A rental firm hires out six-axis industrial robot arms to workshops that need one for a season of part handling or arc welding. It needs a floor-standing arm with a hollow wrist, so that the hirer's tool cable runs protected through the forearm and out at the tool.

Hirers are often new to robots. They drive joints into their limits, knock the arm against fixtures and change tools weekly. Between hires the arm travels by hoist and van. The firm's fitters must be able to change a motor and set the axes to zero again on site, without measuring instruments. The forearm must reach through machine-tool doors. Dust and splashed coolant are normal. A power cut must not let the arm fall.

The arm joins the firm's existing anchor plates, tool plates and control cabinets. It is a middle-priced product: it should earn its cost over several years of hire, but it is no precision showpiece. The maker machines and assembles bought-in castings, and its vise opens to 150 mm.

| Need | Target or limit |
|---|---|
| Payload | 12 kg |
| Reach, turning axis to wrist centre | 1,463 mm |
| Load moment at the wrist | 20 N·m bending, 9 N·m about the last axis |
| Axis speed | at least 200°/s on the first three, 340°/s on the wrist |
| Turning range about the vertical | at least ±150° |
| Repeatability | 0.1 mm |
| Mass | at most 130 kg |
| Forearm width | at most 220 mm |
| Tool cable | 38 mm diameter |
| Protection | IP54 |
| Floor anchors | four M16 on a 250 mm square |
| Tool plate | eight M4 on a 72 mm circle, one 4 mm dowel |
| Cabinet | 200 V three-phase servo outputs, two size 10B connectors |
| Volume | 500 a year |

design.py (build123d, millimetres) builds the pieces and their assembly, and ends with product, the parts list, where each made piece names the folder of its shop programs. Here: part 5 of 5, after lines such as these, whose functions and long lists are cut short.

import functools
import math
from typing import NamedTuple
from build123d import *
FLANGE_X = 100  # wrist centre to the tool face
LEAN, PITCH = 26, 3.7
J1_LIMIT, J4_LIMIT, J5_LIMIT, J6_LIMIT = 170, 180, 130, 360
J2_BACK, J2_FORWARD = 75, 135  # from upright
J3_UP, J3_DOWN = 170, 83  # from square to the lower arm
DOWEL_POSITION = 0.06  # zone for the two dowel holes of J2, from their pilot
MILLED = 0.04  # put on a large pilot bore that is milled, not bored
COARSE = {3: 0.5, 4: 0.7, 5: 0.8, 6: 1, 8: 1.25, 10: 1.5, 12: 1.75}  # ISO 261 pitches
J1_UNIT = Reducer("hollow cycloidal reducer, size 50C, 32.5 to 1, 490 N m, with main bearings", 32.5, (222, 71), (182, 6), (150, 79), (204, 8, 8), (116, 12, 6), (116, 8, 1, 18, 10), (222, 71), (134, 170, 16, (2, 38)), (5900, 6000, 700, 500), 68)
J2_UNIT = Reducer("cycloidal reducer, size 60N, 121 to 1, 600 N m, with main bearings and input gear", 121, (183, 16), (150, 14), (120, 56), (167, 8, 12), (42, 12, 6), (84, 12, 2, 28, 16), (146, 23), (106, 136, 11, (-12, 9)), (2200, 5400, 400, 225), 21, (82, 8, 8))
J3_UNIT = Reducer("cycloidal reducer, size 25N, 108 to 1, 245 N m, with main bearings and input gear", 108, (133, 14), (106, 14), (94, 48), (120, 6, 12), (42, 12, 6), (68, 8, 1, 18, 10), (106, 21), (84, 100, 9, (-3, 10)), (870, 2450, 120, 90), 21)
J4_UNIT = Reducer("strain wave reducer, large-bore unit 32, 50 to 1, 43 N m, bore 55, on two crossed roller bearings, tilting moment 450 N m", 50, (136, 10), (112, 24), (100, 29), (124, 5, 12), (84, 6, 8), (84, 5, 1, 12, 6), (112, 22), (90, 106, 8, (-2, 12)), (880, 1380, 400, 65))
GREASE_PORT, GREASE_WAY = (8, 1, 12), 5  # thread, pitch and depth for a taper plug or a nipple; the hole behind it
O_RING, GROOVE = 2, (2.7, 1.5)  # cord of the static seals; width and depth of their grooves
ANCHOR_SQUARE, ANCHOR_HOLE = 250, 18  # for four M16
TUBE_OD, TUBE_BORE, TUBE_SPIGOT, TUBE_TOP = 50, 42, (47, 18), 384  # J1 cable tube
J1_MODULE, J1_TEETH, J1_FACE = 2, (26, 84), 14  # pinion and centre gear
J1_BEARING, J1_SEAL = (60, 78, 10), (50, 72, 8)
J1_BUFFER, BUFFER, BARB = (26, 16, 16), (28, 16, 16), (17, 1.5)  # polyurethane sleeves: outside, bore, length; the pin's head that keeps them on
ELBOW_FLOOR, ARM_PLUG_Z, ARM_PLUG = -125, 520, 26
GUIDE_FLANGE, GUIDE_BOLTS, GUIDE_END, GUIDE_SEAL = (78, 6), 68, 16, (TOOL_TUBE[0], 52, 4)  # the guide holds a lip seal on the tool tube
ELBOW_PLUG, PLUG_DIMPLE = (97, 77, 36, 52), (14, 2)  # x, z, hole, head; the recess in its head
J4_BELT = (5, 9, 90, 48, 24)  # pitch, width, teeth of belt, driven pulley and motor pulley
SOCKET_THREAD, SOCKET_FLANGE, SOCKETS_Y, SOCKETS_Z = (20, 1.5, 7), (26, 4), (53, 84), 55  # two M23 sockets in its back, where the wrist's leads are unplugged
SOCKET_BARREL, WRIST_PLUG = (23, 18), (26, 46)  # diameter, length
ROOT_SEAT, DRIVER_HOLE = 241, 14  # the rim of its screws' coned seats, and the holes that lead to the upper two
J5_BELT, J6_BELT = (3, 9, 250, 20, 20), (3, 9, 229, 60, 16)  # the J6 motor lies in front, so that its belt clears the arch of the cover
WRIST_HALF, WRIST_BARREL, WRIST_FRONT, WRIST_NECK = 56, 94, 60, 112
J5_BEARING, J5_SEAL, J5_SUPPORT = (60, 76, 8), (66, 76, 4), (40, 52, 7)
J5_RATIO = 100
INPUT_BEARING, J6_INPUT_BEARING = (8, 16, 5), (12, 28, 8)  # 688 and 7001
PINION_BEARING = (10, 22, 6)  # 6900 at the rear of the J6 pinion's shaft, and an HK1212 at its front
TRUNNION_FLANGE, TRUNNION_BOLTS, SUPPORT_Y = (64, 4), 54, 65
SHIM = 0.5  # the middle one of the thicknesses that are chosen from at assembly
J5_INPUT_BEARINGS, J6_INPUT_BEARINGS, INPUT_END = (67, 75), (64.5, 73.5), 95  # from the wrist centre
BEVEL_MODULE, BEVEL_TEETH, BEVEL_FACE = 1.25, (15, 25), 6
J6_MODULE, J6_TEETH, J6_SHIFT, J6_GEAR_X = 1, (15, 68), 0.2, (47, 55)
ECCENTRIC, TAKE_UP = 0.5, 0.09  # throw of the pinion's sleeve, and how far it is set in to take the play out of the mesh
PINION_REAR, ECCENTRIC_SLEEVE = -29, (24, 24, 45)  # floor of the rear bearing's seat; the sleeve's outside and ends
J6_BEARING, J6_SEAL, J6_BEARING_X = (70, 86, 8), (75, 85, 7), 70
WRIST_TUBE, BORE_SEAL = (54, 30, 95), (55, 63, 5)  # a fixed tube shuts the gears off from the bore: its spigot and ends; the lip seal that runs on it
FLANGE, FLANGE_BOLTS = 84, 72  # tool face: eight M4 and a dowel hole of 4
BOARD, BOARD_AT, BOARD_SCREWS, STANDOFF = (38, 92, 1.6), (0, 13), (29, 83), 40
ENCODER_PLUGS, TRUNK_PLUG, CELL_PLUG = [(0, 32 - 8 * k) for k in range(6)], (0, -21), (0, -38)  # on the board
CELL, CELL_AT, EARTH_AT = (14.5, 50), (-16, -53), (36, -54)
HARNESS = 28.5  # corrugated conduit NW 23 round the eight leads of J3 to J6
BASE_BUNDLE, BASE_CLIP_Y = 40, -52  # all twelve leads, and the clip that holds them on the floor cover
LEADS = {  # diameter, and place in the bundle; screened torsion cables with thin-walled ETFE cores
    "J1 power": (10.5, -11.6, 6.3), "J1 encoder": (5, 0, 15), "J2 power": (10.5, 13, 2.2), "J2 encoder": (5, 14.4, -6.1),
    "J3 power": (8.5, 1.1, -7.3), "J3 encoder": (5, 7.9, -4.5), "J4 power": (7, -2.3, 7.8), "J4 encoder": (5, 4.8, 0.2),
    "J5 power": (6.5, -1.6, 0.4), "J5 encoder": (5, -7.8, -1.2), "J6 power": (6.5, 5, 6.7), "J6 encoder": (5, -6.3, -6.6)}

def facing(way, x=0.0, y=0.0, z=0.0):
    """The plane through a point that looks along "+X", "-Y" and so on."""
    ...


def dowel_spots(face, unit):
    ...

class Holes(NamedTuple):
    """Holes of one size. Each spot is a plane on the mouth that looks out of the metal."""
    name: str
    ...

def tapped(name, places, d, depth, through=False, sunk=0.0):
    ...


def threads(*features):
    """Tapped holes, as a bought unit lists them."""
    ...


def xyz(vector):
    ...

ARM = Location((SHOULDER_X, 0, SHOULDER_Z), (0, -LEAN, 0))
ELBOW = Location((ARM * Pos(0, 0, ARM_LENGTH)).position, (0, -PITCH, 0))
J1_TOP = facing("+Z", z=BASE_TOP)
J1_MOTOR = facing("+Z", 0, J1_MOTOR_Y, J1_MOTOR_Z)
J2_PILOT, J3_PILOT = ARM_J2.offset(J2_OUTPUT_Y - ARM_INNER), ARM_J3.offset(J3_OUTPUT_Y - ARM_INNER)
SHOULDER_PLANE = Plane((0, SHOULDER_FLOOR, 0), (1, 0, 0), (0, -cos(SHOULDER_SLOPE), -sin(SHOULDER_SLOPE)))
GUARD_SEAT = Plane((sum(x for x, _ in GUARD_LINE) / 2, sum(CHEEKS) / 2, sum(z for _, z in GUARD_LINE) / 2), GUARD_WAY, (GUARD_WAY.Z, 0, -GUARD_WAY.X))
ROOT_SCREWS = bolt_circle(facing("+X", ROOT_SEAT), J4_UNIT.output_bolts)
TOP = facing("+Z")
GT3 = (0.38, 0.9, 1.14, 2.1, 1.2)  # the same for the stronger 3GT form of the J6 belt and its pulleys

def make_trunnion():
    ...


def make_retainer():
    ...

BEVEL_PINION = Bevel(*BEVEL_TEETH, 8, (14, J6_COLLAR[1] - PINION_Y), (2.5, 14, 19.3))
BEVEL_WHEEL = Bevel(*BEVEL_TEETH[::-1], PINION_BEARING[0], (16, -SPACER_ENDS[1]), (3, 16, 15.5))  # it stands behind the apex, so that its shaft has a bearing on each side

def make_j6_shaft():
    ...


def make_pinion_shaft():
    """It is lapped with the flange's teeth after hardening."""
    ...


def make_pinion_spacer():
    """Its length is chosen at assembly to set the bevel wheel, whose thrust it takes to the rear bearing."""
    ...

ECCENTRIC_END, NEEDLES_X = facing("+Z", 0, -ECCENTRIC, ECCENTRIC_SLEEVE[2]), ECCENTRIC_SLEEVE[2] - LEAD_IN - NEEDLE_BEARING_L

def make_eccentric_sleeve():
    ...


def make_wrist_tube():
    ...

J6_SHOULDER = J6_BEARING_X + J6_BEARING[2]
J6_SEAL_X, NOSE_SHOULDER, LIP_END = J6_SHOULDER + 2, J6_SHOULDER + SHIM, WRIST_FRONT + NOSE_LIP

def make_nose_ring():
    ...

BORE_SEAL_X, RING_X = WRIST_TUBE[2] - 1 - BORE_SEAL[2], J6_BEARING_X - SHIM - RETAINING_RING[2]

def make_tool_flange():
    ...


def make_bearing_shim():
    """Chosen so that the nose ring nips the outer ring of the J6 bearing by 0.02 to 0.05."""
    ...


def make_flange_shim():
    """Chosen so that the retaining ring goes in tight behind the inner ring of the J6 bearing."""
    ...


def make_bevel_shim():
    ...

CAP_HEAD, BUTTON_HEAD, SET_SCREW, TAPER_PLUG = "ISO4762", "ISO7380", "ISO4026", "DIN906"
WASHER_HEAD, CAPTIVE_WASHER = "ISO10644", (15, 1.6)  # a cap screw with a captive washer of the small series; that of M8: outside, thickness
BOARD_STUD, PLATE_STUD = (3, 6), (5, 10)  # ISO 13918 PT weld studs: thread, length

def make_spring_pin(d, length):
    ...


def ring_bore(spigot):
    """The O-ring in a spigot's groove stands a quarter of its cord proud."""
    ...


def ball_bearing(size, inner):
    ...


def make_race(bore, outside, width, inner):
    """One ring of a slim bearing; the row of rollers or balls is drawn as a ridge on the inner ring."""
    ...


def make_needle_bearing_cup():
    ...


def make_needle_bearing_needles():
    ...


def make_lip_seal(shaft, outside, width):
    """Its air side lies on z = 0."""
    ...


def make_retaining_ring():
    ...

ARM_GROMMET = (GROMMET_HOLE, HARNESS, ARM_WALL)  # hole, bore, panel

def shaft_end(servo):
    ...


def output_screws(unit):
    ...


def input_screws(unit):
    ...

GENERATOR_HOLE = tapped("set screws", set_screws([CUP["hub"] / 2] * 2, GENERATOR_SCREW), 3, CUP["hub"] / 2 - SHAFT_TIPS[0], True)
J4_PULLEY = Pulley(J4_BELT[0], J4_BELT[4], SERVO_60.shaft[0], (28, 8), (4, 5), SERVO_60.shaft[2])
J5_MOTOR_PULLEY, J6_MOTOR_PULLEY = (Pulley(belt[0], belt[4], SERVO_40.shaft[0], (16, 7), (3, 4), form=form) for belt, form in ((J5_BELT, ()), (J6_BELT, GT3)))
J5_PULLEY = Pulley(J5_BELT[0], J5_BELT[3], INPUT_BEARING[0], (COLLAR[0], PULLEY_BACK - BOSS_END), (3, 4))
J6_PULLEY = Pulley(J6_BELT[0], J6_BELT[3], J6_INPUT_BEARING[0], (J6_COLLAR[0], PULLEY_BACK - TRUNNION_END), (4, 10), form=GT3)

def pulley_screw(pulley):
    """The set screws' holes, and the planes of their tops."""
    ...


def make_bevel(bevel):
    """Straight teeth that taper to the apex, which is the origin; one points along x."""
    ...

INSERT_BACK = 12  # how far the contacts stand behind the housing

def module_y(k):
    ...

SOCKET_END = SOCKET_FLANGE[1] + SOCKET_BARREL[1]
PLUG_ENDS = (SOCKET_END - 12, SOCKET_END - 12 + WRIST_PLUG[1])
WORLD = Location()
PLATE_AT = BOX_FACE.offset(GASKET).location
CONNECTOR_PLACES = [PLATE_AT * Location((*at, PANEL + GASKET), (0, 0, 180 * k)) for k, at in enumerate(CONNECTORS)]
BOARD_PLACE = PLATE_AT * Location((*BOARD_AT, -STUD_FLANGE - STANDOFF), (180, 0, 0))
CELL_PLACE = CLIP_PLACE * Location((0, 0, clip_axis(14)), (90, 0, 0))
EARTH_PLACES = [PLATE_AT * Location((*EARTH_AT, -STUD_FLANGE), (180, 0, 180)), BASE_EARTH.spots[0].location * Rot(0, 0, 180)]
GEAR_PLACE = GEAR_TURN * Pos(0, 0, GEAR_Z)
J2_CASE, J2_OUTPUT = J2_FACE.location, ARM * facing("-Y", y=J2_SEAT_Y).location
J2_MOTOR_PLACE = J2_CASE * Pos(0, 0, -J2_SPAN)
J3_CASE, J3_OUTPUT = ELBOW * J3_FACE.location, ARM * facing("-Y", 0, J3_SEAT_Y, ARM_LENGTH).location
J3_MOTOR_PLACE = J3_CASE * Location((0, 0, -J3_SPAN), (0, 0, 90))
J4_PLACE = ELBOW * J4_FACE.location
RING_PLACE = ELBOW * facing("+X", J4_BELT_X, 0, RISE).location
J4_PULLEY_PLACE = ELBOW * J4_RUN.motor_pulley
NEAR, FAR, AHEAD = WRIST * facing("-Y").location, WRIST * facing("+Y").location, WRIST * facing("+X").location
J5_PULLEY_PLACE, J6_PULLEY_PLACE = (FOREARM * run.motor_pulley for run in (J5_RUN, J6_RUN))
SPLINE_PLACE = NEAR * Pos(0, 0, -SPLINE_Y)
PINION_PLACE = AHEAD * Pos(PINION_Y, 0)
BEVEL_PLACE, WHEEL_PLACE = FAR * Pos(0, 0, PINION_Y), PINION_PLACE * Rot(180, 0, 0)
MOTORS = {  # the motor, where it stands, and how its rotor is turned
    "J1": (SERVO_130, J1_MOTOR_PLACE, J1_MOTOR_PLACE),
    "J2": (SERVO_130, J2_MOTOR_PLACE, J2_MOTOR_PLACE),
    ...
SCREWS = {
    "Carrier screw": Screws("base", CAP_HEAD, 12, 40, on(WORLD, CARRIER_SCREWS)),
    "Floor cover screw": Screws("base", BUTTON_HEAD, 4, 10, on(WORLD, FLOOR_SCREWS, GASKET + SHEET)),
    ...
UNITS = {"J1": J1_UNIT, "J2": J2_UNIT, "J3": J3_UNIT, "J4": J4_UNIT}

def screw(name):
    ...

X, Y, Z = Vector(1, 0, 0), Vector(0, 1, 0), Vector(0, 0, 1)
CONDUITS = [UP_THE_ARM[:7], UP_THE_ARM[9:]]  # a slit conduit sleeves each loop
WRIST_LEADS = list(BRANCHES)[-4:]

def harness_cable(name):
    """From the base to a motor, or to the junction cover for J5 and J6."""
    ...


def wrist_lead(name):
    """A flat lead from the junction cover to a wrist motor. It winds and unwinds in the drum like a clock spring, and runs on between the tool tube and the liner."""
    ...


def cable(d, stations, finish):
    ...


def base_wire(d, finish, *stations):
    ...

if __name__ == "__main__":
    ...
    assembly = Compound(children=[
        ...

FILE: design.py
        *[place * ball_bearing(INPUT_BEARING, True) for place in [NEAR * Pos(0, 0, z) for z in J5_INPUT_BEARINGS]],  # J5 input bearing inner ring
        FAR * make_trunnion(),  # Trunnion-1
        FAR * Pos(0, 0, SUPPORT_Y) * make_race(*J5_SUPPORT, False),  # J5 support bearing outer ring-1
        FAR * Pos(0, 0, SUPPORT_Y) * make_race(*J5_SUPPORT, True),  # J5 support bearing inner ring-1
        FAR * Pos(0, 0, WRIST_HALF) * make_bevel_shim(),  # Bevel shim-1
        FAR * make_retainer(),  # Retainer-1
        FAR * make_j6_shaft(),  # J6 input shaft-1
        *[place * ball_bearing(J6_INPUT_BEARING, False) for place in [FAR * Pos(0, 0, z) for z in J6_INPUT_BEARINGS]],  # J6 input bearing outer ring
        *[place * ball_bearing(J6_INPUT_BEARING, True) for place in [FAR * Pos(0, 0, z) for z in J6_INPUT_BEARINGS]],  # J6 input bearing inner ring
        BEVEL_PLACE * make_bevel(BEVEL_PINION),  # Bevel pinion-1
        BEVEL_PLACE * facing("+X", z=BEVEL_PINION.pin[2]).location * make_spring_pin(*BEVEL_PINION.pin[:2]),  # Bevel pinion pin-1
        WHEEL_PLACE * make_bevel(BEVEL_WHEEL),  # Bevel wheel-1
        WHEEL_PLACE * facing("+X", z=BEVEL_WHEEL.pin[2]).location * make_spring_pin(*BEVEL_WHEEL.pin[:2]),  # Bevel wheel pin-1
        PINION_PLACE * make_pinion_shaft(),  # Pinion shaft-1
        PINION_PLACE * make_pinion_spacer(),  # Pinion spacer-1
        PINION_PLACE * Pos(0, 0, PINION_REAR) * ball_bearing(PINION_BEARING, False),  # Pinion bearing outer ring-1
        PINION_PLACE * Pos(0, 0, PINION_REAR) * ball_bearing(PINION_BEARING, True),  # Pinion bearing inner ring-1
        PINION_PLACE * Pos(0, ECCENTRIC) * make_eccentric_sleeve(),  # Eccentric sleeve-1
        PINION_PLACE * Pos(0, 0, NEEDLES_X) * make_needle_bearing_cup(),  # Needle bearing cup-1
        PINION_PLACE * Pos(0, 0, NEEDLES_X) * make_needle_bearing_needles(),  # Needle bearing needles-1
        AHEAD * make_wrist_tube(),  # Wrist tube-1
        AHEAD * Pos(0, 0, J6_SHOULDER) * make_bearing_shim(),  # Bearing shim-1
        AHEAD * Pos(0, 0, J6_BEARING_X - SHIM) * make_flange_shim(),  # Flange shim-1
        AHEAD * make_nose_ring(),  # Nose ring-1
        AHEAD * Pos(0, 0, J6_BEARING_X) * make_race(*J6_BEARING, False),  # J6 bearing outer ring-1
        AHEAD * Pos(0, 0, J6_BEARING_X) * make_race(*J6_BEARING, True),  # J6 bearing inner ring-1
        AHEAD * facing("-Z", z=J6_SEAL_X + J6_SEAL[2]).location * make_lip_seal(*J6_SEAL),  # J6 seal-1
        AHEAD * Pos(0, 0, RING_X) * make_retaining_ring(),  # Retaining ring-1
        AHEAD * make_tool_flange(),  # Tool flange-1
        AHEAD * facing("-Z", z=BORE_SEAL_X + BORE_SEAL[2]).location * make_lip_seal(*BORE_SEAL),  # Bore seal-1
        *[place * screw("Carrier screw") for place in SCREWS["Carrier screw"].places],  # Carrier screw
        *[place * screw("Floor cover screw") for place in SCREWS["Floor cover screw"].places],  # Floor cover screw
        *[place * screw("Connector plate screw") for place in SCREWS["Connector plate screw"].places],  # Connector plate screw
        *[place * screw("Connector screw") for place in SCREWS["Connector screw"].places],  # Connector screw
        *[place * screw("Board screw") for place in SCREWS["Board screw"].places],  # Board screw
        *[place * screw("Earth screw") for place in SCREWS["Earth screw"].places],  # Earth screw
        *[place * screw("J1 stop screw") for place in SCREWS["J1 stop screw"].places],  # J1 stop screw
        *[place * screw("Centre gear screw") for place in SCREWS["Centre gear screw"].places],  # Centre gear screw
        *[place * screw("J1 case screw") for place in SCREWS["J1 case screw"].places],  # J1 case screw
        *[place * screw("J1 pinion screw") for place in SCREWS["J1 pinion screw"].places],  # J1 pinion screw
        *[place * screw("J1 motor screw") for place in SCREWS["J1 motor screw"].places],  # J1 motor screw
        *[place * screw("Cable bracket screw") for place in SCREWS["Cable bracket screw"].places],  # Cable bracket screw
        *[place * screw("Hose bracket screw") for place in SCREWS["Hose bracket screw"].places],  # Hose bracket screw
        *[place * screw("Turret grease plug") for place in SCREWS["Turret grease plug"].places],  # Turret grease plug
        *[place * screw("J2 case screw") for place in SCREWS["J2 case screw"].places],  # J2 case screw
        *[place * screw("J2 motor screw") for place in SCREWS["J2 motor screw"].places],  # J2 motor screw
        *[place * screw("J2 input screw") for place in SCREWS["J2 input screw"].places],  # J2 input screw
        *[place * screw("J2 output screw") for place in SCREWS["J2 output screw"].places],  # J2 output screw
        *[place * screw("J2 outer screw") for place in SCREWS["J2 outer screw"].places],  # J2 outer screw
        *[place * screw("J2 stop screw") for place in SCREWS["J2 stop screw"].places],  # J2 stop screw
        *[place * screw("Arm stop screw") for place in SCREWS["Arm stop screw"].places],  # Arm stop screw
        *[place * screw("Shoulder cover screw") for place in SCREWS["Shoulder cover screw"].places],  # Shoulder cover screw
        *[place * screw("Arm grease plug") for place in SCREWS["Arm grease plug"].places],  # Arm grease plug
        *[place * screw("J3 output screw") for place in SCREWS["J3 output screw"].places],  # J3 output screw
        *[place * screw("J3 case screw") for place in SCREWS["J3 case screw"].places],  # J3 case screw
        *[place * screw("J3 motor screw") for place in SCREWS["J3 motor screw"].places],  # J3 motor screw
        *[place * screw("J3 input screw") for place in SCREWS["J3 input screw"].places],  # J3 input screw
        *[place * screw("Elbow grease plug") for place in SCREWS["Elbow grease plug"].places],  # Elbow grease plug
        *[place * screw("Drum screw") for place in SCREWS["Drum screw"].places],  # Drum screw
        *[place * screw("Ring pulley screw") for place in SCREWS["Ring pulley screw"].places],  # Ring pulley screw
        *[place * screw("J4 case screw") for place in SCREWS["J4 case screw"].places],  # J4 case screw
        *[place * screw("J4 motor screw") for place in SCREWS["J4 motor screw"].places],  # J4 motor screw
        *[place * screw("J4 pulley screw") for place in SCREWS["J4 pulley screw"].places],  # J4 pulley screw
        *[place * screw("J4 plate screw") for place in SCREWS["J4 plate screw"].places],  # J4 plate screw
        *[place * screw("Belt lid screw") for place in SCREWS["Belt lid screw"].places],  # Belt lid screw
        *[place * screw("Drum cover screw") for place in SCREWS["Drum cover screw"].places],  # Drum cover screw
        *[place * screw("Hose guide screw") for place in SCREWS["Hose guide screw"].places],  # Hose guide screw
        *[place * screw("Guard screw") for place in SCREWS["Guard screw"].places],  # Guard screw
        *[place * screw("Junction cover screw") for place in SCREWS["Junction cover screw"].places],  # Junction cover screw
        *[place * screw("Harness clip screw") for place in SCREWS["Harness clip screw"].places],  # Harness clip screw
        *[place * screw("J4 output screw") for place in SCREWS["J4 output screw"].places],  # J4 output screw
        *[place * screw("J5 motor screw") for place in SCREWS["J5 motor screw"].places],  # J5 motor screw
        *[place * screw("J6 motor screw") for place in SCREWS["J6 motor screw"].places],  # J6 motor screw
        *[place * screw("Wrist plate screw") for place in SCREWS["Wrist plate screw"].places],  # Wrist plate screw
        *[place * screw("J5 motor pulley screw") for place in SCREWS["J5 motor pulley screw"].places],  # J5 motor pulley screw
        *[place * screw("J6 motor pulley screw") for place in SCREWS["J6 motor pulley screw"].places],  # J6 motor pulley screw
        *[place * screw("Side cover screw") for place in SCREWS["Side cover screw"].places],  # Side cover screw
        *[place * screw("Circular spline screw") for place in SCREWS["Circular spline screw"].places],  # Circular spline screw
        *[place * screw("J5 cap screw") for place in SCREWS["J5 cap screw"].places],  # J5 cap screw
        *[place * screw("Retainer screw") for place in SCREWS["Retainer screw"].places],  # Retainer screw
        *[place * screw("Wave generator screw") for place in SCREWS["Wave generator screw"].places],  # Wave generator screw
        *[place * screw("Shaft end screw") for place in SCREWS["Shaft end screw"].places],  # Shaft end screw
        *[place * screw("J5 pulley screw") for place in SCREWS["J5 pulley screw"].places],  # J5 pulley screw
        *[place * screw("J6 pulley screw") for place in SCREWS["J6 pulley screw"].places],  # J6 pulley screw
        *[place * screw("Flexspline screw") for place in SCREWS["Flexspline screw"].places],  # Flexspline screw
        *[place * screw("Trunnion screw") for place in SCREWS["Trunnion screw"].places],  # Trunnion screw
        *[place * screw("Adjuster screw") for place in SCREWS["Adjuster screw"].places],  # Adjuster screw
        *[place * screw("Wrist grease plug") for place in SCREWS["Wrist grease plug"].places],  # Wrist grease plug
        *[place * screw("Nose screw") for place in SCREWS["Nose screw"].places],  # Nose screw
        *[place * screw("Nose corner screw") for place in SCREWS["Nose corner screw"].places],  # Nose corner screw
    ])

    ORANGE, BLACK, GREY = "#ed6704 paint", "#2f302a paint", "#4b4c49 paint"
    COUNTS = {name: len(screws.places) for name, screws in SCREWS.items()}
    COUNTS |= {name: 2 for name in ("J2 buffer", "Arm grommet", "Driver hole plug", "Fork plug", "Side gasket", "Wrist motor plate", "Cable tie", "Plate stud", "Stud nut", "Earth terminal")}
    COUNTS |= {name: 2 for name in ("Connector seal", "Wrist socket", "Wrist plug")}
    COUNTS |= {"Stop pin": 3, "Board stud": 4, "Standoff": 4, "J2 dowel": J2_UNIT.dowels[2], "J4 output washer": len(ROOT_SCREWS)}
    COUNTS |= {f"{bearing} {ring} ring": 2 for ring in ("inner", "outer") for bearing in ("J1 main bearing", "J2 main bearing", "J3 main bearing", "J4 main bearing", "J5 input bearing", "J6 input bearing")}

    def copies(*names):
        """Every copy of the pieces named; a name that ends in a number is that copy alone."""
        return [copy for name in names for copy in ([name] if name[-2] == "-" else [f"{name}-{k + 1}" for k in range(COUNTS.get(name, 1))])]

    def made(material, finish, *names):
        return {name: {"folder": name.lower().replace(" ", "_"), "material": material, "finish": finish} for name in names}

    def rubber(bought, grams, *names, material="rubber NBR", **more):
        return {name: {"bought": bought, "material": material, "finish": "black rubber", "grams": grams, **more} for name in names}

    def male(d, pitch, start, end, **more):
        return [{"male": True, "d": d, "pitch": pitch, "from": [0, 0, start], "to": [0, 0, end], **more}]

    def unit(bought, material, finish, grams, **more):
        return {"bought": bought, "material": material, "finish": finish, "grams": grams, **more}

    def motor(axis):
        return [f"{axis} motor {part}" for part in ("stator", "rotor", "brake", "encoder")]

    def fixed(axis):
        return [name for name in motor(axis) if "rotor" not in name]

    def rings(bearing, copy=""):
        return [f"{bearing} outer ring{copy}", f"{bearing} inner ring{copy}"]

    def reducer(axis):
        return [f"{axis} reducer case", f"{axis} reducer output", f"{axis} reducer input", *rings(f"{axis} main bearing")]

    pieces = {
        **made("cast iron", BLACK, "Base"),
        **made("aluminium A356", BLACK, "Turret", "Junction cover", "Belt lid"),
        **made("aluminium A356", ORANGE, "Lower arm", "Elbow", "Forearm", "Near cover", "Far cover", "Wrist body"),
        **made("case-hardening steel 16MnCr5", "bright steel", "Centre gear", "J1 pinion", "Pinion shaft"),
        **made("case-hardening steel 16MnCr5", "blackened steel", "Tool flange"),
        **made("steel C45", "bright steel", "Cable tube", "J5 input shaft", "Trunnion", "Eccentric sleeve", "Pinion spacer", "Flexspline washer"),
        **made("alloy steel 42CrMo4", "bright steel", "J5 sleeve", "J6 input shaft"),
        **made("alloy steel 42CrMo4", "zinc steel", "Wrist tube"),
        **made("stainless steel 304", "stainless steel", "Tool tube"),
        **made("alloy steel 42CrMo4", "blackened steel", "Stop pin", "J1 stop pin"),
        **made("steel C45", "blackened steel", "Nose ring", "J1 stop", "J2 clamp plate", "J3 clamp plate"),
        **made("aluminium 6061-T6", "aluminium", "Ring pulley", "J4 liner", "Hose guide", "J5 cap", "Retainer"),
        **made("aluminium 6061-T6", "black anodised aluminium", "Harness cap"),
        **made("mild steel S235", BLACK, "Floor cover", "Connector plate", "Cable bracket", "Hose bracket", "J2 stop", "J3 stop"),
        **made("mild steel S235", "zinc steel", "J4 motor plate", "Wrist motor plate", "Pinion washer"),
        **made("mild steel S235", "bright steel", "Bearing shim", "Flange shim", "Bevel shim"),
        **made("aluminium 5052-H32", BLACK, "Shoulder cover", "Guard"),
        **made("aluminium 5052-H32", ORANGE, "Drum cover"),
        **made("rubber NBR", "black rubber", "Floor gasket", "Connector gasket", "Side gasket"),
        **made("FR4", "green", "Encoder board"),
        **{name: {"bought": f"{s.standard} M{s.d}x{s.length}", "finish": "blackened steel"} for name, s in SCREWS.items()},
        **{name: unit("grease port plug with a taper thread M8 x 1 and a hexagon socket of 4, steel", "mild steel S235", "blackened steel", 2.5, threads=male(s.d, GREASE_PORT[1], 0, -s.length))
           for name, s in SCREWS.items() if s.standard == TAPER_PLUG},
        **{name: unit(f"socket cap screw M{s.d} x {s.length}, class 10.9, with a captive washer of 300 HV, small series, ISO 10644", "alloy steel", "blackened steel", 20, threads=male(s.d, COARSE[s.d], -CAPTIVE_WASHER[1], -s.length))
           for name, s in SCREWS.items() if s.standard == WASHER_HEAD},
        **{name: unit(f"weld stud M{d} x {length}, ISO 13918 PT, steel 4.8, copper plated", "mild steel S235", "copper plated steel", grams, threads=male(d, COARSE[d], 2, length))
           for name, (d, length), grams in (("Board stud", BOARD_STUD, 0.35), ("Plate stud", PLATE_STUD, 1.37), ("Floor stud", PLATE_STUD, 1.37))},
        **{name: {"bought": "ISO7040 M5"} for name in ("Stud nut", "Floor nut")},
        "J4 output washer": unit("spherical washer DIN 6319 C for M6, 6.4 x 12, case-hardened", "alloy steel", "blackened steel", 1),
        "Shaft end washer": unit("large or penny washer ISO7093 M4, 12 x 1, zinc steel", "mild steel", "zinc steel", 0.77),
        "Cable tie": unit("black ratchet tie of UV-stabilised nylon, 4.8 wide, holds 220 N", "pa66", "black plastic", 1.45),
        **{f"{axis} dowel": unit(f"diamond dowel pin {d} x {length}, shank p6 x {shank}, relieved head with two lands, hardened and ground", "alloy steel", "ground steel", round(0.0054 * d * d * length, 1))
           for axis, of in UNITS.items() for _, d, _, length, shank in [of.dowels]},
        **{name: {"bought": "BEARING 688"} for name in rings("J5 input bearing")},
        **{name: {"bought": "BEARING 6900"} for name in rings("Pinion bearing")},
        **{name: unit("angular contact ball bearing 7001, 12 x 28 x 8, sealed, 5.4 kN, static 2.6 kN", "bearing steel", "ground steel", grams) for name, grams in zip(rings("J6 input bearing"), (14, 7))},
        **{f"Needle bearing {part}": unit("drawn cup needle bearing HK1212, 12 x 18 x 12", "bearing steel", "bright steel", grams) for part, grams in (("cup", 5.5), ("needles", 4.5))},
        **{name: unit("thin section ball bearing 60 x 78 x 10, radial, 11.4 kN", "bearing steel", "ground steel", 52) for name in rings("Centre gear bearing")},
        **{name: unit("thin section ball bearing 6808, 40 x 52 x 7, sealed, 4.5 kN", "bearing steel", "ground steel", 17) for name in rings("J5 support bearing")},
        **{name: unit("slim crossed roller bearing 60 x 76 x 8, 8.7 kN", "bearing steel", "ground steel", 45) for name in rings("J5 bearing")},
        **{name: unit("slim crossed roller bearing 70 x 86 x 8, 10 kN", "bearing steel", "ground steel", 50) for name in rings("J6 bearing")},
        **{f"J5 {part}": unit("strain wave reducer, high-torque cup component set 17, 100 to 1, 31 N m", "alloy steel", "bright steel", grams) for part, grams in (("circular spline", 75), ("flexspline", 30), ("wave generator", 45))},
        **{name: unit(f"bevel gear, module {BEVEL_MODULE}, {of.teeth} teeth, face {BEVEL_FACE}, case-hardened and lapped as a pair, bore {of.bore}", "alloy steel", "bright steel", grams)
           for name, of, grams in (("Bevel pinion", BEVEL_PINION, 11), ("Bevel wheel", BEVEL_WHEEL, 23))},
        "Bevel pinion pin": unit("slotted spring pin ISO 8752 2.5 x 14, heavy duty, 4.38 kN", "spring steel", "blackened steel", 0.35, flexible=True),
        "Bevel wheel pin": unit("slotted spring pin ISO 8752 3 x 16, heavy duty, 6.32 kN", "spring steel", "blackened steel", 0.55, flexible=True),
        "Retaining ring": unit("spiral retaining ring for a shaft of 70, groove 68 x 1.6", "spring steel", "blackened steel", 9, flexible=True),
        **{f"{name} {part}": unit(f"heavy-duty connector, size 10B, bulkhead housing with lever and {modules}", material, finish, grams)
           for name, modules in (("Connector", "three modules of 3 contacts 40 A and 4 contacts 10 A, 690 V"), ("Second connector", "two modules of 12 contacts 10 A, 250 V, and a screened module of 20"))
           for part, material, finish, grams in (("housing", "aluminium A380", "#d6d6d4 paint", 130), ("insert", "PC", "light grey plastic", 110))},
        "Wrist socket": unit("sealed M23 hybrid panel socket, 6 contacts 8 A 250 V and 6 screened, thread M20 x 1.5", "brass", "nickel", 48,
                             threads=male(*SOCKET_THREAD[:2], 0, -SOCKET_THREAD[2]) + male(SOCKET_BARREL[0], 1, SOCKET_END, PLUG_ENDS[0] - 2)),
        "Wrist plug": unit("sealed M23 hybrid cable plug, keyed, 6 contacts 8 A 250 V and 6 screened, for two cables", "brass", "nickel", 85,
                           threads=threads(Holes("nut", [facing("-Z", z=PLUG_ENDS[0])], SOCKET_BARREL[0], SOCKET_END - PLUG_ENDS[0], "tapped", False, 1))),
        "Standoff": unit(f"hexagon standoff M3 x {STANDOFF}, female-female, 5.5 across flats, brass", "brass", "brass", 7, threads=threads(tapped("bore", [TOP.offset(STANDOFF)], 3, STANDOFF))),
        "Backup cell": unit("primary lithium thionyl chloride cell ER14505 with leads, 3.6 V 2.4 Ah", "steel", "#6a4fa0 plastic", 19),
        "Cell clip": unit("cushioned loop clamp for an AA cell, for M5", "zinc steel", "zinc steel", 8),
        "Harness clip": unit("cushioned loop clamp for a conduit of 28.5, for M6", "zinc steel", "zinc steel", 21),
        "Base clip": unit(f"cushioned loop clamp for a bundle of {BASE_BUNDLE}, for M5", "zinc steel", "zinc steel", 24),
        "Earth terminal": unit("crimp ring terminal M5, 1.5-2.5 mm2", "copper, tinned", "tin", 0.9),
        **rubber("polyurethane buffer sleeve {} x {} x {}, 90 Shore A".format(*J1_BUFFER), 6, "J1 buffer", material="TPU"),
        **rubber("polyurethane buffer sleeve {} x {} x {}, 90 Shore A".format(*BUFFER), 8, "J2 buffer", "J3 buffer", material="TPU"),
        **rubber("NBR flange gasket for a heavy-duty bulkhead housing, size 10B", 2, "Connector seal"),
        **rubber(f"rubber blanking plug for a {ARM_PLUG} mm hole", 5, "Arm plug"),
        **rubber(f"rubber blanking plug for a {ELBOW_PLUG[2]} mm hole", 18, "Elbow plug"),
        **rubber(f"split multi-hole cable sealing insert for a {TUBE_BORE} mm bore", 14, "Harness seal"),
        **rubber(f"rubber sealing plug for a {DRIVER_HOLE} mm hole", 1, "Driver hole plug"),
        **rubber("rubber sealing plug for a 10 mm hole", 1, "Fork plug")}
    pieces["Tool flange"]["inside"] = "bright steel"
    pieces["J5 wave generator"]["threads"] = threads(GENERATOR_HOLE)
    pieces |= rubber("split rubber cable sleeve for a {} mm hole, bore {}, {} mm panel, with a neck for a tie".format(*ARM_GROMMET), 9, "Arm grommet")
    for axis, size in {"J1": J1_SEAL, "J5": J5_SEAL, "J6": J6_SEAL, "Bore": BORE_SEAL, "Guide": GUIDE_SEAL}.items():
        pieces |= rubber("rotary shaft seal {} x {} x {}, nbr".format(*size), size[2] * 3, f"{axis} seal")
    for axis, (pitch, width, teeth, *_) in {"J4": J4_BELT, "J5": J5_BELT, "J6": J6_BELT}.items():
        pieces |= rubber(f"timing belt round-tooth {pitch} mm, {width} wide, endless, {pitch * teeth} long, {teeth} teeth", 15, f"{axis} belt", flexible=True)
    pieces["J6 belt"]["bought"] += ", 3GT form, working pull 180 N"  # it is set to 38 N a span
    for name, wheel in {"J4 motor": J4_PULLEY, "J5 motor": J5_MOTOR_PULLEY, "J6 motor": J6_MOTOR_PULLEY, "J5": J5_PULLEY, "J6": J6_PULLEY}.items():
        form = "3GT" if wheel.form == GT3 else f"HTD {wheel.pitch}M"
        pieces[f"{name} pulley"] = unit(f"timing pulley {form}, {wheel.teeth} teeth, 9 mm belt, bore {wheel.bore}", "aluminium 6061", "aluminium", round(0.003 * (wheel.pitch * wheel.teeth) ** 2), threads=threads(pulley_screw(wheel)[0]))
    for axis, (servo, *_) in MOTORS.items():
        for name, grams in zip(motor(axis), servo.grams):
            pieces[name] = unit(servo.name, "steel", "bright steel" if "rotor" in name else GREY, grams)
        if servo.shaft[3]:
            pieces[f"{axis} motor rotor"]["threads"] = threads(*shaft_end(servo))
            pieces[f"{axis} motor O-ring"] = {"bought": f"ORING {ring_bore(servo.pilot[0])}x{O_RING}"}
    for axis, of in UNITS.items():
        for name, grams in zip(reducer(axis), (*of.grams, of.grams[3])):
            pieces[name] = unit(of.name, "alloy steel", BLACK if "case" in name else "blackened steel" if "output" in name else "ground steel", grams)
        pieces[f"{axis} reducer output"]["threads"] = threads(*output_screws(of))
        pieces[f"{axis} case O-ring"] = {"bought": f"ORING {ring_bore(of.spigot[0])}x{O_RING}"}
        if axis in ("J1", "J4"):
            pieces[f"{axis} reducer input"]["threads"] = threads(input_screws(of))
        if of.face_ring:
            pieces[f"{axis} output O-ring"] = {"bought": f"ORING {of.face_ring}x{O_RING}"}

    def case_side(axis):
        return [f"{axis} reducer case", f"{axis} main bearing outer ring", f"{axis} case O-ring"]

    def output_side(axis):
        return [f"{axis} reducer output", f"{axis} main bearing inner ring", f"{axis} dowel"]

    members = {
        "base": ["Base", *output_side("J1")],
        "turret": ["Turret", *case_side("J1"), *case_side("J2"), *fixed("J1"), *fixed("J2"), "J1 motor O-ring", "J2 motor O-ring", "Centre gear bearing outer ring", "J1 seal", "J1 stop pin",
                   "Stop pin-1", "Stop pin-2", "J1 buffer", "J2 buffer", "Cable bracket", "Harness cap", "Harness seal", "Hose bracket"],
        "lower arm": ["Lower arm", *output_side("J2"), *output_side("J3"), "J2 output O-ring", "J3 output O-ring", "J2 clamp plate", "J3 clamp plate", "J2 stop", "J3 stop", "Shoulder cover",
                      "Arm plug", "Arm grommet", "Cable tie"],
        "elbow": ["Elbow", *case_side("J3"), *case_side("J4"), *fixed("J3"), *fixed("J4"), "J3 motor O-ring", "Stop pin-3", "J3 buffer", "Elbow plug", "Guard", "Junction cover", "Wrist socket",
                  "Wrist plug", "Harness clip", "Drum cover", "Hose guide", "Guide seal", "Belt lid", "J4 belt", "J4 motor plate"],
        "forearm": ["Forearm", *output_side("J4"), *fixed("J5"), *fixed("J6"), "J4 liner", "Tool tube", "J4 output washer", "Driver hole plug", "Fork plug", "Side gasket", "Near cover", "Far cover", "Wrist motor plate", "J5 belt",
                    "J6 belt", "J5 sleeve", "J5 bearing inner ring", "J5 circular spline", "J5 cap", "J5 input bearing outer ring", "J5 support bearing outer ring", "Retainer"],
        "wrist": ["Wrist body", "J5 bearing outer ring", "J5 seal", "J5 flexspline", "Flexspline washer", "Trunnion", "J5 support bearing inner ring", "J6 input bearing outer ring", "Pinion bearing outer ring",
                  "Bevel shim", "Eccentric sleeve", "Needle bearing cup", "Wrist tube", "Nose ring", "Bearing shim", "J6 bearing outer ring", "J6 seal"],
        "flange": ["Tool flange", "J6 bearing inner ring", "Flange shim", "Retaining ring", "Bore seal"],
        "J1 input": ["Centre gear", "J1 reducer input", "Centre gear bearing inner ring"],
        "J1 rotor": ["J1 motor rotor", "J1 pinion", "Pinion washer"],
        "J2 rotor": ["J2 motor rotor", "J2 reducer input"],
        "J3 rotor": ["J3 motor rotor", "J3 reducer input"],
        "J4 input": ["Ring pulley", "J4 reducer input"],
        "J4 rotor": ["J4 motor rotor", "J4 motor pulley"],
        "J5 input": ["J5 input shaft", "J5 wave generator", "Shaft end washer", "J5 input bearing inner ring", "J5 pulley"],
        "J5 rotor": ["J5 motor rotor", "J5 motor pulley"],
        "J6 pinion": ["Pinion shaft", "Pinion bearing inner ring", "Pinion spacer", "Needle bearing needles", "Bevel wheel", "Bevel wheel pin"],
        "J6 input": ["J6 input shaft", "J6 input bearing inner ring", "Bevel pinion", "Bevel pinion pin", "J6 pulley"],
        "J6 rotor": ["J6 motor rotor", "J6 motor pulley"]}

    def up(place):
        """The direction of a place's z axis."""
        return Plane(place).z_dir

    def hinge(name, parent, child, place, limits=None):
        return {"name": name, "type": "hinge", "on": parent, "moves": child, "at": xyz(place.position), "axis": xyz(up(place)), **({"range": [round(v, 1) for v in limits]} if limits else {})}

    def gearing(follower, driver, first, second, **more):
        return {"follows": follower, "drive": driver, "between": copies(first, second), **more}

    def put(names, way=None, travel=0):
        return {"put": [c for name in names for c in ([name] if name[0] == "@" else copies(name))], **({"from": xyz(way), "travel": travel} if way else {})}

    def fasten(*names, travel=60):
        """One step for each direction in which the screws go in."""
        steps = {}
        for name in names:
            for copy, place in zip(copies(name), SCREWS[name].places):
                steps.setdefault((name, tuple(round(v, 4) + 0.0 for v in up(place))), []).append(copy)
        return [{"put": group, "from": list(way), "travel": SCREWS[name].length + travel} for (name, way), group in steps.items()]

    def group(name, *steps):
        return {"group": name, "steps": list(steps)}

    def joined(how, *pairs):
        return [[a, b, how] for first, second in pairs for a in copies(first) for b in copies(second)]

    ALONG = up(AHEAD)
    J3_POSE = PITCH - LEAN
    # Screws are set with threadlocker, which seals the threads that run through, and the wrist's caps and the cast lids with flange sealant; neither is drawn
    # The input gears of J2 and J3 come and go on their motors' shafts; here they go in with their reducers
    # The harness is drawn in from the turret downward, before its base end has its contacts, and through the arm's open sleeves; the wrist's leads are potted in the ring gap of the forearm
    order = [
        group("J1 reducer", put(reducer("J1")), put(["J1 case O-ring"], Z, 40), put(["J1 output O-ring"], -Z, 20), put(["Centre gear"], Z, 40), *fasten("Centre gear screw")),
        group("J1 motor", put(motor("J1")), put(["J1 motor O-ring"], -Z, 70), put(["J1 pinion"], -Z, 70), put(["Pinion washer"], -Z, 20), *fasten("J1 pinion screw")),
        group("turret", put(["Turret"]), put(rings("Centre gear bearing"), -Z, 60), put(["@J1 reducer"], -Z, 80), *fasten("J1 case screw"), put(["J1 seal"], Z, 40),  # an anvil backs the bearing through the seal's empty bore
              put(["J1 stop pin"], -Z, 60), put(["J1 buffer"], -Z, 40), put(["Stop pin-1", "Stop pin-2"], -Y, 100), put(["J2 buffer"], -Y, 100)),
        group("J2 reducer", put(reducer("J2")), put(["J2 case O-ring"], Y, 80), put(["J2 output O-ring"], -Y, 30)),
        group("J2 motor", put(motor("J2")), put(["J2 motor O-ring"], -Y, 70)),
        group("lower arm", put(["Lower arm"]), put(["J2 dowel", "J3 dowel"], Y, 70), put(["J2 stop", "J3 stop"], Y, 30), *fasten("J2 stop screw", "Arm stop screw"), put(["Arm grommet"], Y, 30), put(["Arm plug"], -Y, 70)),
        group("J3 reducer", put(reducer("J3")), put(["J3 case O-ring"], Y, 60), put(["J3 output O-ring"], -Y, 30)),
        group("J3 motor", put(motor("J3")), put(["J3 motor O-ring"], -Y, 50)),
        group("J4 reducer", put(reducer("J4")), put(["J4 case O-ring"], -ALONG, 40), put(["Ring pulley"], -ALONG, 30), *fasten("Ring pulley screw")),
        group("J4 motor", put(motor("J4")), put(["J4 motor plate"], ALONG, 50), *fasten("J4 motor screw", travel=130), put(["J4 motor pulley"], ALONG, 40), *fasten("J4 pulley screw")),
        group("junction cover", put(["Junction cover"]), put(["Wrist socket"], -ALONG, 30)),
        group("drum cover", put(["Drum cover"]), put(["Hose guide"], ALONG, 20), *fasten("Hose guide screw"), put(["Guide seal"], ALONG, 20)),
        group("elbow", put(["Elbow"]), put(["@J3 reducer"], -Y, 90), *fasten("J3 case screw"), put(["@J3 motor"], Y, 240), *fasten("J3 motor screw", travel=200), *fasten("J3 input screw"),
              put(["Stop pin-3", "Elbow plug"], -Y, 70), put(["J3 buffer"], -Y, 50), *fasten("Elbow grease plug", "Drum screw"), put(["@J4 reducer"], ALONG, 100), *fasten("J4 case screw"),
              put(["@J4 motor"], -ALONG, 260), {"put": copies("J4 belt"), "in_place": "threaded"}, *fasten("J4 plate screw", travel=220), put(["Belt lid"], ALONG, 70), *fasten("Belt lid screw"),
              put(["Guard"], up(ELBOW * GUARD_SEAT.location), 120), *fasten("Guard screw", travel=120)),
        group("forearm", put(["Forearm"]), put(["J4 dowel"], -ALONG, 30), put(["Tool tube"], -ALONG, 50), put(["J4 liner"], -ALONG, 170), put(["Fork plug-1"], -Y, 30), put(["Fork plug-2"], Y, 30)),
        group("eccentric", put(["Eccentric sleeve"]), put(["Needle bearing cup", "Needle bearing needles"], ALONG, 30)),
        group("nose", put(["Nose ring"]), put(["Bearing shim"], -ALONG, 30), put(rings("J6 bearing"), -ALONG, 30), put(["J6 seal"], ALONG, 30), put(["Tool flange"], ALONG, 70),
              put(["Flange shim"], -ALONG, 40), put(["Retaining ring"], -ALONG, 40)),
        group("wrist", put(["Wrist body"]), put(rings("J5 bearing"), -Y, 30), put(["J5 seal"], -Y, 20), put(["Wrist tube"], ALONG, 60), put(rings("Pinion bearing"), ALONG, 140), put(["Pinion spacer"], ALONG, 130),
              put(["Bevel wheel"], Y, 50), put(["@eccentric"], ALONG, 90), put(["Pinion shaft"], ALONG, 140), put(["Bevel wheel pin"], Y, 40), put(["@nose"], ALONG, 60),
              *fasten("Nose screw", "Nose corner screw", "Adjuster screw", "Wrist grease plug"), put(["Bore seal"], ALONG, 30)),
        group("J5 input", put(["J5 cap"]), put(rings("J5 input bearing", "-1"), Y, 20), put(rings("J5 input bearing", "-2"), -Y, 20), put(["J5 input shaft"], Y, 50), put(["J5 wave generator"], Y, 30),
              put(["Shaft end washer"], Y, 20), *fasten("Shaft end screw", "Wave generator screw")),
        group("bevel pinion", put(["J6 input shaft"]), put(["Bevel pinion"], -Y, 30), put(["Bevel pinion pin"], ALONG, 30)),
        group("trunnion", put(["Trunnion"]), put(rings("J6 input bearing", "-1"), -Y, 30), put(rings("J6 input bearing", "-2"), Y, 20), put(["@bevel pinion"], -Y, 60)),
        group("retainer", put(["Retainer"]), put(rings("J5 support bearing"), -Y, 20)),
        group("floor cover", put(["Floor cover"]), put(["Floor stud"], Z, 20), put(["Base clip"], Z, 20), put(["Floor nut"], Z, 60)),
        *[group(f"{axis} motor", put(motor(axis)), put([f"Wrist motor plate-{k}"], way, 40), *fasten(f"{axis} motor screw", travel=120), put([f"{axis} motor pulley"], way, 40), *fasten(f"{axis} motor pulley screw"))
          for axis, k, way in (("J5", 1, -Y), ("J6", 2, Y))],
        group("connector plate", put(["Connector plate"]), put(["Board stud", "Plate stud"], X, 30), put(["Connector seal"], -X, 10), put(["Connector housing", "Connector insert"], -X, 40),
              put(["Second connector housing", "Second connector insert"], -X, 70), *fasten("Connector screw"), put(["Standoff"], X, 30), put(["Cell clip"], X, 50), put(["Backup cell"], -Y, 90),
              put(["Earth terminal-1"], X, 50), put(["Stud nut"], X, 50), put(["Encoder board"], X, 30), *fasten("Board screw")),
        put(["Base"]), put(["Cable tube", "J1 dowel", "J1 stop"], Z, 60), *fasten("J1 stop screw"), put(["@turret"], Z, 180), *fasten("Carrier screw", travel=230),
        *[put([name]) | {"path": [[0, 0, 15], [-200, 0, 0]]} for name in ("Harness cap", "Cable bracket")], *fasten("Cable bracket screw"), put(["Harness seal"], Z, 200), put(["@J1 motor"], Z, 260), *fasten("J1 motor screw", travel=200),
        put(["Hose bracket"], -Y, 40), *fasten("Hose bracket screw", "Turret grease plug", travel=220),
        put(["@J2 reducer"], -Y, 140), *fasten("J2 case screw"), put(["@J2 motor"], Y, 240), *fasten("J2 motor screw", travel=200), *fasten("J2 input screw", travel=120),
        put(["@lower arm"], -Y, 90), put(["J2 clamp plate"], -Y, 60), *fasten("J2 output screw", "J2 outer screw"), put(["@elbow"], Y, 120), put(["J3 clamp plate"], -Y, 70), *fasten("J3 output screw", "Arm grease plug"),
        put(["Shoulder cover"], up(ARM * SHOULDER_PLANE.location), 50), *fasten("Shoulder cover screw"),
        put(["@forearm"], ALONG, 200), put(["J4 output washer"], ALONG, 520), *fasten("J4 output screw", travel=500), put(["Driver hole plug"], ALONG, 300), put(["@wrist"], ALONG, 120),
        put(["J5 sleeve"], -Y, 60), put(["J5 flexspline"], -Y, 70), put(["Flexspline washer"], -Y, 70), *fasten("Flexspline screw"), put(["J5 circular spline"], -Y, 50), *fasten("Circular spline screw"), put(["@J5 input"], -Y, 50), *fasten("J5 cap screw"),
        put(["Bevel shim"], Y, 40), put(["@trunnion"], Y, 60), *fasten("Trunnion screw"), put(["@retainer"], Y, 40), *fasten("Retainer screw"),
        put(["J5 pulley"], -Y, 30), put(["J6 pulley"], Y, 30), *fasten("J5 pulley screw", "J6 pulley screw"), put(["@J5 motor"], -Y, 150), put(["@J6 motor"], Y, 150),
        {"put": copies("J5 belt", "J6 belt"), "in_place": "threaded"}, *fasten("Wrist plate screw"),  # all three belts are slipped over their pulleys while the motor plates are slack
        {"put": copies("Cable tie"), "in_place": "tied"}, put(["Harness clip"], Y, 150), *fasten("Harness clip screw", travel=150), put(["@junction cover"], Y, 160), *fasten("Junction cover screw"), put(["Wrist plug"], -ALONG, 200),
        put(["@drum cover"], -ALONG, 200), *fasten("Drum cover screw", travel=200),
        put(["Side gasket-1"], -Y, 40), put(["Side gasket-2"], Y, 40), put(["Near cover"], -Y, 40), put(["Far cover"], Y, 40), *fasten("Side cover screw"),
        put(["Earth terminal-2"], -Z, 260), *fasten("Earth screw", travel=240), put(["Connector gasket"], -X, 20), put(["@connector plate"], -X, 70), *fasten("Connector plate screw"),
        put(["Floor gasket"], -Z, 20), put(["@floor cover"], -Z, 70), *fasten("Floor cover screw")]

    product = {
        "name": "Six-axis hollow-wrist industrial robot, 12 kg, 1,463 mm",
        "yearly": 500,
        "pieces": pieces,
        "bodies": {body: copies(*names, *[name for name, screws in SCREWS.items() if screws.body == body]) for body, names in members.items()},
        "joins": [
            *joined("press", ("J1 dowel", "Base"), ("J2 dowel", "Lower arm"), ("J3 dowel", "Lower arm"), ("J4 dowel", "Forearm")),  # p6 in H7, set with their lands along the bolt circle, and captive between two blind holes
            *joined("press", ("Cable tube", "Base"), ("Harness cap", "Turret"), ("Harness seal", "Harness cap"), ("J1 stop pin", "Turret"), ("Stop pin-1", "Turret"), ("Stop pin-2", "Turret"), ("Stop pin-3", "Elbow"),
                   ("Centre gear bearing outer ring", "Turret"), ("Centre gear bearing inner ring", "Centre gear"), ("J5 bearing outer ring", "Wrist body"),
                   ("J5 support bearing outer ring", "Retainer"), ("J6 bearing inner ring", "Tool flange"), ("J5 input bearing outer ring", "J5 cap"),
                   ("J6 input bearing outer ring", "Trunnion"), ("Pinion bearing outer ring", "Wrist body"), ("Needle bearing cup", "Eccentric sleeve"), ("Wrist tube", "Wrist body")),
            *joined("press", ("J1 seal", "Turret"), ("J5 seal", "Wrist body"), ("J6 seal", "Nose ring"), ("Bore seal", "Tool flange"), ("Guide seal", "Hose guide"), ("Bevel pinion pin", "Bevel pinion"),
                   ("Bevel wheel pin", "Bevel wheel"), ("Arm plug", "Lower arm"), ("Elbow plug", "Elbow"), ("Driver hole plug", "Forearm"), ("Fork plug", "Forearm"),
                   ("Arm grommet", "Lower arm")),  # sold oversize, and drawn as they sit
            *joined("glue", ("J4 liner", "Forearm"), ("Tool tube", "Forearm"), ("J5 input bearing inner ring", "J5 input shaft"), ("J6 input bearing inner ring", "J6 input shaft"),
                   ("J5 bearing inner ring", "J5 sleeve"), ("J5 support bearing inner ring", "Trunnion"), ("Pinion bearing inner ring", "Pinion shaft")),  # retaining compound; the J6 input's pair sets under its preload
            *joined("snap", ("J1 buffer", "J1 stop pin"), ("J2 buffer-1", "Stop pin-1"), ("J2 buffer-2", "Stop pin-2"), ("J3 buffer", "Stop pin-3")),
            *joined("weld", ("Board stud", "Connector plate"), ("Plate stud", "Connector plate"), ("Floor stud", "Floor cover")),
            *joined("tie", ("Cable tie-1", "Arm grommet-1"), ("Cable tie-2", "Arm grommet-2")),
            *joined("clamp", ("Backup cell", "Cell clip"))],
        "joints": [
            hinge("J1", "base", "turret", J1_TOP.location, (-J1_LIMIT, J1_LIMIT)),
            hinge("J2", "turret", "lower arm", J2_CASE, (-LEAN - J2_FORWARD, J2_BACK - LEAN)),
            hinge("J3", "lower arm", "elbow", J3_CASE, (-J3_DOWN - J3_POSE, J3_UP - J3_POSE)),
            hinge("J4", "elbow", "forearm", J4_PLACE, (-J4_LIMIT, J4_LIMIT)),
            hinge("J5", "forearm", "wrist", NEAR, (-J5_LIMIT, J5_LIMIT)),
            hinge("J6", "wrist", "flange", AHEAD, (-J6_LIMIT, J6_LIMIT)),
            hinge("J1 input", "turret", "J1 input", GEAR_PLACE),
            hinge("J1 rotor", "turret", "J1 rotor", J1_MOTOR.location),
            hinge("J2 rotor", "turret", "J2 rotor", J2_MOTOR_PLACE),
            hinge("J3 rotor", "elbow", "J3 rotor", J3_MOTOR_PLACE),
            hinge("J4 input", "elbow", "J4 input", RING_PLACE),
            hinge("J4 rotor", "elbow", "J4 rotor", J4_PULLEY_PLACE),
            hinge("J5 input", "forearm", "J5 input", SPLINE_PLACE),
            hinge("J5 rotor", "forearm", "J5 rotor", J5_PULLEY_PLACE),
            hinge("J6 pinion", "wrist", "J6 pinion", PINION_PLACE),
            hinge("J6 input", "wrist", "J6 input", BEVEL_PLACE),
            hinge("J6 rotor", "forearm", "J6 rotor", J6_PULLEY_PLACE)],
        "couples": [
            gearing("J1 input", "J1", "J1 reducer input", "J1 reducer output", ratio=-J1_UNIT.ratio, unit=True),
            gearing("J1 rotor", "J1 input", "J1 pinion", "Centre gear", ratio=-J1_TEETH[1] / J1_TEETH[0]),
            gearing("J2 rotor", "J2", "J2 reducer input", "J2 reducer output", ratio=J2_UNIT.ratio, unit=True),
            gearing("J3 rotor", "J3", "J3 reducer input", "J3 reducer output", ratio=-J3_UNIT.ratio, unit=True),
            gearing("J4 input", "J4", "J4 reducer input", "J4 reducer output", ratio=-J4_UNIT.ratio, unit=True),
            gearing("J4 rotor", "J4 input", "J4 motor pulley", "Ring pulley", belt="J4 belt-1"),
            gearing("J5 input", "J5", "J5 wave generator", "J5 flexspline", ratio=-J5_RATIO, unit=True),
            gearing("J5 rotor", "J5 input", "J5 motor pulley", "J5 pulley", belt="J5 belt-1"),
            gearing("J6 pinion", "J6", "Pinion shaft", "Tool flange", ratio=-J6_TEETH[1] / J6_TEETH[0]),
            gearing("J6 input", "J6 pinion", "Bevel pinion", "Bevel wheel", ratio=BEVEL_TEETH[1] / BEVEL_TEETH[0]),
            gearing("J6 rotor", "J6 input", "J6 motor pulley", "J6 pulley", belt="J6 belt-1")],  # this belt also runs when J5 turns, and the controller takes that out
        "drives": [
            {"joint": axis, "by": copies(*motor(axis)[:2]), "rated": rated, "peak": peak, "speed": speed, "brake": True, **({"with": "J5"} if axis == "J6" else {})}
            for axis, rated, peak, speed in (("J1", 490, 1225, 200), ("J2", 600, 1500, 200), ("J3", 245, 612, 230), ("J4", 43, 92, 340), ("J5", 31, 54, 360), ("J6", 11, 30, 600))],
        "tolerances": {"Lower arm": {  # the jig locates in the J2 pilot
            "datums": [xyz(J2_PILOT.from_local_coords(point)) for point in ((0, J2_UNIT.dowels[0] / 2, 0), (0, (J2_UNIT.output[0] + MILLED) / 2, 1))],
            "features": [{"at": xyz(spot.origin), "position": DOWEL_POSITION} for spot in dowel_spots(J2_PILOT.offset(-2), J2_UNIT)]}},
        "tools": [{"on": "Tool flange-1", "at": xyz((AHEAD * Pos(0, 0, FLANGE_X)).position), "payload_kg": 12}],
        # Supply rails, all from the cabinet, where each is fused, through the two base connectors:
        #   200 V three-phase from six servo drives: J1 and J2 11 A (33 A peak, 2.5 mm2) and J3 6 A (18 A, 1.5 mm2) on the first connector's nine contacts of 40 A;
        #   J4 2.8 A (8.4 A, 0.75 mm2), J5 and J6 1.6 A (4.8 A, 0.5 mm2) on nine of the second connector's contacts of 10 A; each by its axis' power cable.
        #   24 V 3 A from the drives' six brake outputs, on six contacts of 10 A in each connector: one pair in each power cable; a brake closes without it.
        #   5 V 1.2 A and six data pairs from the drives' encoder inputs, on 16 contacts of the screened module: by the trunk to the encoder board, and on by each axis' encoder cable.
        #   The cables of J5 and J6 end in two plugs on the junction cover; four flat leads go on from its sockets to the wrist motors.
        #   3.6 V from the backup cell, through a diode on the board, to the six encoders' turn counters.
        #   Earth: one core in each power cable, which earths the motor and the link that it is bolted to, and a wire from each connector, to the plate's stud and the base's screw.
        #   The lower arm carries only sheathed cables.
        #   The dual-channel stop circuit in the cabinet takes torque off all drives and opens the brake outputs.
        "cables": [
            *[harness_cable(name) for name in LEADS],
            *[wrist_lead(name) for name in WRIST_LEADS],
            *[cable(HARNESS, way, "black plastic") for way in CONDUITS],
            base_wire(5, "dark grey rubber", (CONNECTOR_PLACES[1], (-10, module_y(2), -INSERT_BACK), -Z), (PLATE_AT, (33, 34, -52), -Z), (PLATE_AT, (16.5, 34, -68.5), -X), (BOARD_PLACE, (*TRUNK_PLUG, BOARD[2] + 6), -Z)),
            base_wire(3, "#9bb53a rubber", (CONNECTOR_PLACES[1], (0, 27, -INSERT_BACK), -Z), (PLATE_AT, (23, -36, -34), (-0.3, -1, -0.2)), (PLATE_AT, (13, -54, -24), (0.1, 0, 1)), (EARTH_PLACES[0], (17.5, 0, 2.5), -X - Z)),
            base_wire(3, "#9bb53a rubber", (CONNECTOR_PLACES[0], (-4, -28, -INSERT_BACK), -Z), (WORLD, (-106, -26, 172), (0.4, 0.2, 1)), (EARTH_PLACES[1], (17.5, 0, 2.5), -X - Z)),
            *[base_wire(1.5, finish, (CELL_PLACE, (0, 2, end * CELL[1] / 2), Y + Z * end / 3), (PLATE_AT, (CELL_AT[0] - end * 22, -52, -34), (end / 2, 0, -1)), (PLATE_AT, (11 + end, -30, -56), Y), (PLATE_AT, (11 + end, 40, -57), Y),
                        (BOARD_PLACE, (CELL_PLUG[0] + end, CELL_PLUG[1], BOARD[2] + 6), -Z)) for end, finish in ((1, "red rubber"), (-1, "black rubber"))]],
        "order": order,
        "show": [
            {"move": {"J1": -50, "J2": -55, "J3": 25, "J5": -63}, "seconds": 1.2},
            {"move": {"J2": -72, "J3": 22, "J5": -44, "J6": 90}, "seconds": 0.7},
            {"move": {"J1": 0, "J2": -25, "J3": 35, "J4": 90, "J5": -20, "J6": 0}, "seconds": 1},
            {"move": {"J1": 75, "J2": -62, "J3": 18, "J4": 180, "J5": 50, "J6": -180}, "seconds": 1.3},
            {"move": {"J2": -76, "J3": 22, "J5": 40, "J6": -270}, "seconds": 0.6},
            {"move": {"J1": 0, "J2": 0, "J3": 0, "J4": 0, "J5": 0, "J6": 0}, "seconds": 1.4}],
        "spec": {"grams": 116000, "volts": 200, "ip": 54, "mates": [["Base-1", f"holes {ANCHOR_SQUARE}"], ["Tool flange-1", f"PCD {FLANGE_BOLTS}"]]},
        "stands": False,
        "mounted": ["Base-1"]}
